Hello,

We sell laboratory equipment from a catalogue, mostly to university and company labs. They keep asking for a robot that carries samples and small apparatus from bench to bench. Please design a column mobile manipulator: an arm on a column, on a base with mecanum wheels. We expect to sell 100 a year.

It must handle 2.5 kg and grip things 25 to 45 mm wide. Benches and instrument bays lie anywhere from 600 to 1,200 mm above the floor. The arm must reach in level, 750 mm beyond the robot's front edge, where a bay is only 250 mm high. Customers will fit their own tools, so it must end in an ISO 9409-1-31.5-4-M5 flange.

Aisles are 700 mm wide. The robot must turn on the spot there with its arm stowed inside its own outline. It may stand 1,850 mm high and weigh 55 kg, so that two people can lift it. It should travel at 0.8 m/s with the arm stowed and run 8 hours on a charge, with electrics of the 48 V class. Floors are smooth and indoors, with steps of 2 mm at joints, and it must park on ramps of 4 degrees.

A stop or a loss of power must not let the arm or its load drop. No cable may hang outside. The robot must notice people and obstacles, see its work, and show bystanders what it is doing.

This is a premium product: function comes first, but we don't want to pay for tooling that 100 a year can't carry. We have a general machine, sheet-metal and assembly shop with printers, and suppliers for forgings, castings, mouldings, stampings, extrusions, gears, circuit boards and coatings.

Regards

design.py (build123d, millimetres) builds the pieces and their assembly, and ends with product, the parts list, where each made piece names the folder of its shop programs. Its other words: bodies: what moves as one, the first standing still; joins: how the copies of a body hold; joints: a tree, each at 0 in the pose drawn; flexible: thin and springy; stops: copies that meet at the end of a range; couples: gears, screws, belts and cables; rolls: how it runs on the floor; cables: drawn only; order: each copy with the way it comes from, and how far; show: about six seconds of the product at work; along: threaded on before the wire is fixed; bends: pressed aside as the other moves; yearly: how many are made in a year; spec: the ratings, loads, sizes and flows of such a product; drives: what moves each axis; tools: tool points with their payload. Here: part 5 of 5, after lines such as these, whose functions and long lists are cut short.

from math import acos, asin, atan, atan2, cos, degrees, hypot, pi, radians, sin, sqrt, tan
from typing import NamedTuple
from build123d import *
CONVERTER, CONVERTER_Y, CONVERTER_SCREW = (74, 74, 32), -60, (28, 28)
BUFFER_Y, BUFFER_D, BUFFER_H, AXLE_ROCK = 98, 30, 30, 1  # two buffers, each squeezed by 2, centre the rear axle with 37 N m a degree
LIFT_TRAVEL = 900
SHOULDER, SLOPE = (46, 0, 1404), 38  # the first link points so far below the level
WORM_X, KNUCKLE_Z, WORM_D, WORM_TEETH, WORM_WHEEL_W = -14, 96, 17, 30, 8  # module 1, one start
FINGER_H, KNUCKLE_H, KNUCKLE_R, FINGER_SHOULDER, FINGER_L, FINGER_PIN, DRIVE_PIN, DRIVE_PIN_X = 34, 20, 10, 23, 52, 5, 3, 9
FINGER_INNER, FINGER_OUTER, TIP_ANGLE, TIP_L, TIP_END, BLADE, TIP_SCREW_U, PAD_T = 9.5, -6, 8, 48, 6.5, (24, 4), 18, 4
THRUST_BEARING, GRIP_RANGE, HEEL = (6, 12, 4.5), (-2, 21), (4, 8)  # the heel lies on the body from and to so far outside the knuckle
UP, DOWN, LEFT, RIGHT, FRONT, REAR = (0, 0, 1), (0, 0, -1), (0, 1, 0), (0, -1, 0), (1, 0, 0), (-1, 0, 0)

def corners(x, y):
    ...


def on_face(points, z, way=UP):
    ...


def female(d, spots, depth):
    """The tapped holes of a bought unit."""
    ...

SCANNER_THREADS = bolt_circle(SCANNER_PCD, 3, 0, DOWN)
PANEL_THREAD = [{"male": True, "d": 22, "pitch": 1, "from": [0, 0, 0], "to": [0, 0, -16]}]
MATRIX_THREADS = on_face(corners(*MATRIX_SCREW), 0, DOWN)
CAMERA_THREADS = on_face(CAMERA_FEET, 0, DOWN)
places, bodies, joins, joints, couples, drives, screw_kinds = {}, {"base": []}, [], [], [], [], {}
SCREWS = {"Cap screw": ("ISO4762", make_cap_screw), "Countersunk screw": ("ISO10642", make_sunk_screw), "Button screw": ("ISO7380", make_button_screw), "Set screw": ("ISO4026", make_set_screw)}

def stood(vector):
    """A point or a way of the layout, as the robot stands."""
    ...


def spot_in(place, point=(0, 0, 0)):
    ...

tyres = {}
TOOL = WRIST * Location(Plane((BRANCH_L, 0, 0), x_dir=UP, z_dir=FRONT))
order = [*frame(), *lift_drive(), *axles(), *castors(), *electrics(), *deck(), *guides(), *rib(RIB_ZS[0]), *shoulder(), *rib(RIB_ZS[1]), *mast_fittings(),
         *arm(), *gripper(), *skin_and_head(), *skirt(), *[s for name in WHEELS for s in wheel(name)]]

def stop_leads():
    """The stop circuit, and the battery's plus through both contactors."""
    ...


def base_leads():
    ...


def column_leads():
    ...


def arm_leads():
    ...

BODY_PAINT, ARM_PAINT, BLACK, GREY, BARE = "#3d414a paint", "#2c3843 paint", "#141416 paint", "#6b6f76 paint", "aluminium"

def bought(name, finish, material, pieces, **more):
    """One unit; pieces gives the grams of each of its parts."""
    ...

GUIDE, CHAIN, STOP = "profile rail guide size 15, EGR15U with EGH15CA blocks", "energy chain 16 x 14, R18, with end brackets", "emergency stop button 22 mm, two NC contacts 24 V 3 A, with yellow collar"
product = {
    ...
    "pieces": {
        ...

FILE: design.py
        **bought("DC converter 48 V to 24 V 5 A", BARE, "aluminium", {"Converter": 280}, threads=female(4, on_face(corners(*CONVERTER_SCREW), 0, DOWN), 8)),
        **bought("laser scanner 360 degrees, USB 5 V 2 W", "#262b36 plastic", "PC", {"Scanner": 180}, threads=female(3, SCANNER_THREADS, 7)),
        **bought("stereo depth camera 90 x 25 x 25, USB 5 V 3 W", "#101214 plastic", "aluminium", {"Camera": 72}, threads=female(3, CAMERA_THREADS, 5)),
        **bought("LED matrix 240 x 120, 64 x 32, with controller, USB-C 5 V 7 W", "black plastic", "PC", {"LED matrix": 190}, threads=female(3, MATRIX_THREADS, 7)),
        **bought(STOP, "#d8202c plastic", "PC", {"Stop button": 55}, threads=PANEL_THREAD), **bought(STOP, "#d9c832 plastic", "PC", {"Stop collar": 4}),
        **bought("latching push button 22 mm, 60 V 1 A", "#c01820 plastic", "PC", {"Power switch": 30}, threads=PANEL_THREAD),
        **bought("flush push button 22 mm, one NO contact 60 V 3 A", "black plastic", "PC", {"Reset button": 25, "Release button": 25}, threads=PANEL_THREAD),
        **bought("charging socket 22 mm, 3 poles, 50.4 V 10 A", "black plastic", "PA6", {"Charge socket": 25}, threads=PANEL_THREAD),
        **bought("panel nut M22 x 1", "black plastic", "PA6", {"Panel nut": 2}, threads=[{"male": False, "d": 22, "pitch": 1, "from": [0, 0, 0], "to": [0, 0, -5]}]),
        **bought("heavy washer 5.3 x 20 x 3", "blackened steel", "steel", {"Hub washer": 7}), **bought("shim ring 15.1 x 17.8 x 1", "steel", "steel", {"Idler shim": 0.5}),
        "Insert M3": {"bought": "INSERT M3x4"}, "Insert M4": {"bought": "INSERT M4x6"},
        "Drive pin": {"bought": "ISO2338 3x20"}, "Knuckle pin": {"bought": "ISO2338 5x36"},
        **bought("diamond locating pin 5 x 10, head g6, shank for pressing in, hardened", "steel", "steel", {"Tool dowel": 1.3}),
        **{piece: {"bought": f"{SCREWS[kind][0]} M{d}x{length}", "finish": "blackened steel"} for piece, (kind, d, length) in screw_kinds.items()},
    },
    "bodies": bodies,
    "joins": joins,
    "joints": joints,
    "couples": couples,
    "stops": [{"joint": "lift", "at": -LIFT_TRAVEL, "between": ["Belt clamp-1", "End stop-1"]}, {"joint": "lift", "at": 0, "between": ["Belt clamp-1", "End stop-2"]},
              *[{"joint": "rear axle", "at": end, "between": ["Pivot block-1", "Chassis plate-1"]} for end in (-AXLE_ROCK, AXLE_ROCK)],
              *[{"joint": name, "at": GRIP_RANGE[1], "between": [f"Finger-{k}", "Gripper body-1"]} for k, name in enumerate(("left finger", "right finger"), 1)]],
    "bends": [["Axle buffer-1", "Chassis plate-1"], ["Axle buffer-2", "Chassis plate-1"]],
    "rolls": {"along": stood(FRONT), "wheels": [[name, *rollers] for name, rollers in tyres.items()]},
    "drives": drives,
    "tools": [{"on": "Gripper body-1", "at": stood(spot_in(TOOL, (WORM_X, 0, KNUCKLE_Z + FINGER_L + TIP_L / 2))), "payload_kg": 2.5}],
    # Supply rails
    #   battery  44.4 V (39 to 50.4), 31 Ah, with its own 40 A fuse. The power switch and the charging socket go to inputs of the pack.
    #   drives   44.4 V, 30 A (42 A for seconds), behind two contactors in series and a soft start of 22 ohms. Fuses: 7.5 A for each wheel and for the lift, 15 A for the arm.
    #   logic    44.4 V, 3 A fuse: the drivers' controllers and encoders, which stay on in a stop.
    #   brakes   44.4 V, through an instant contact of the safety relay: the brakes of arm and lift (1 A), and every driver's enable input.
    #   hold     44.4 V, through a delayed contact: the wheels' brakes (0.5 A). Brakes and hold share a 3 A fuse.
    #   24 V     5 A from the converter (5 A fuse): computer, safety relay and contactor coils. The computer's USB (5 V, 3 A) feeds the scanners, the camera and the matrix.
    # The stop is of category 1. The brakes rail drops at once: arm and lift are held, and the wheels ramp down, at 1.2 m/s2 stowed and at 0.4 with the arm out. After 1 s both contactors
    # open, and the wheels' brakes close with 2.5 N m each. Only the reset button starts it again, and only if the mirror contacts show both contactors open.
    # While the release button is held, it feeds brakes and hold: every axis can be pushed by hand without drive power, and a driver closes its brake again above a sixth of its speed.
    # What hangs on them
    #   4 wheel motors (2.4 A, peak 6.2 A) and the lift motor (2.3 A, peak 5.1 A): driver, brake and encoder are built in; one grey cable each, 2 x 0.75 mm2 and five signal cores.
    #   7 joints (shoulder 4.2 A, peak 7 A; the controller keeps their sum under 11 A, on two contacts a pole): one driver board each, with the two encoder chips on its underside;
    #     orange lead to the stator, white lead to the brake (0.1 A). The bus runs up the mast and through the energy chain, then from board to board through the cable tubes and couplers.
    #   gripper motor (0.5 A): orange lead to its driver, at the end of the same bus. CAN is terminated there and in the computer.
    #   safety relay: yellow four-core cable to the stop button's two contacts, black two-core to the reset button, black four-core to each contactor, grey to the power board, red to the converter.
    #   release button: black two-core cable to the power board. Power switch: black cable to the battery. CAN: blue cable from the computer to the power board.
    #   2 scanners, camera, matrix: a black USB cable each. 2 limit switches: a black three-core cable each, down the mast to the computer's inputs.
    # The cable ties that relieve the plugs, and the stick-on clips that hold the stop button's lead to the column's skin, are not drawn
    "cables": base_leads() + stop_leads() + column_leads() + arm_leads(),
    "order": order,
    "show": [
        {"move": {"roll": 300, "lift": -140, "left finger": 16}, "seconds": 0.9},
        {"move": {"lift": -300, "shoulder pitch": -18, "upper pitch": -25, "elbow": -25, "wrist pitch": 68}, "seconds": 0.9}, {"move": {"left finger": 8}, "seconds": 0.5},
        {"move": {"lift": -140, "shoulder roll": -25, "forearm roll": -40, "tool roll": -60}, "seconds": 0.9}, {"move": {"left finger": 13}, "seconds": 0.3},
        {"move": {"shoulder pitch": 0, "shoulder roll": -90, "upper pitch": SLOPE - 90, "elbow": 0, "forearm roll": 0, "wrist pitch": 90, "tool roll": 90, "left finger": 0}, "seconds": 1.4},
        {"move": {"lift": 0}, "seconds": 0.7}, {"move": {"shoulder pitch": 90 - SLOPE}, "seconds": 1}],
    "spec": {"size": [None, None, 1640], "grams": 55000, "volts": 48, "run_hours": 8, "mates": [["Tool flange-1", "PCD 31.5"]]},
}
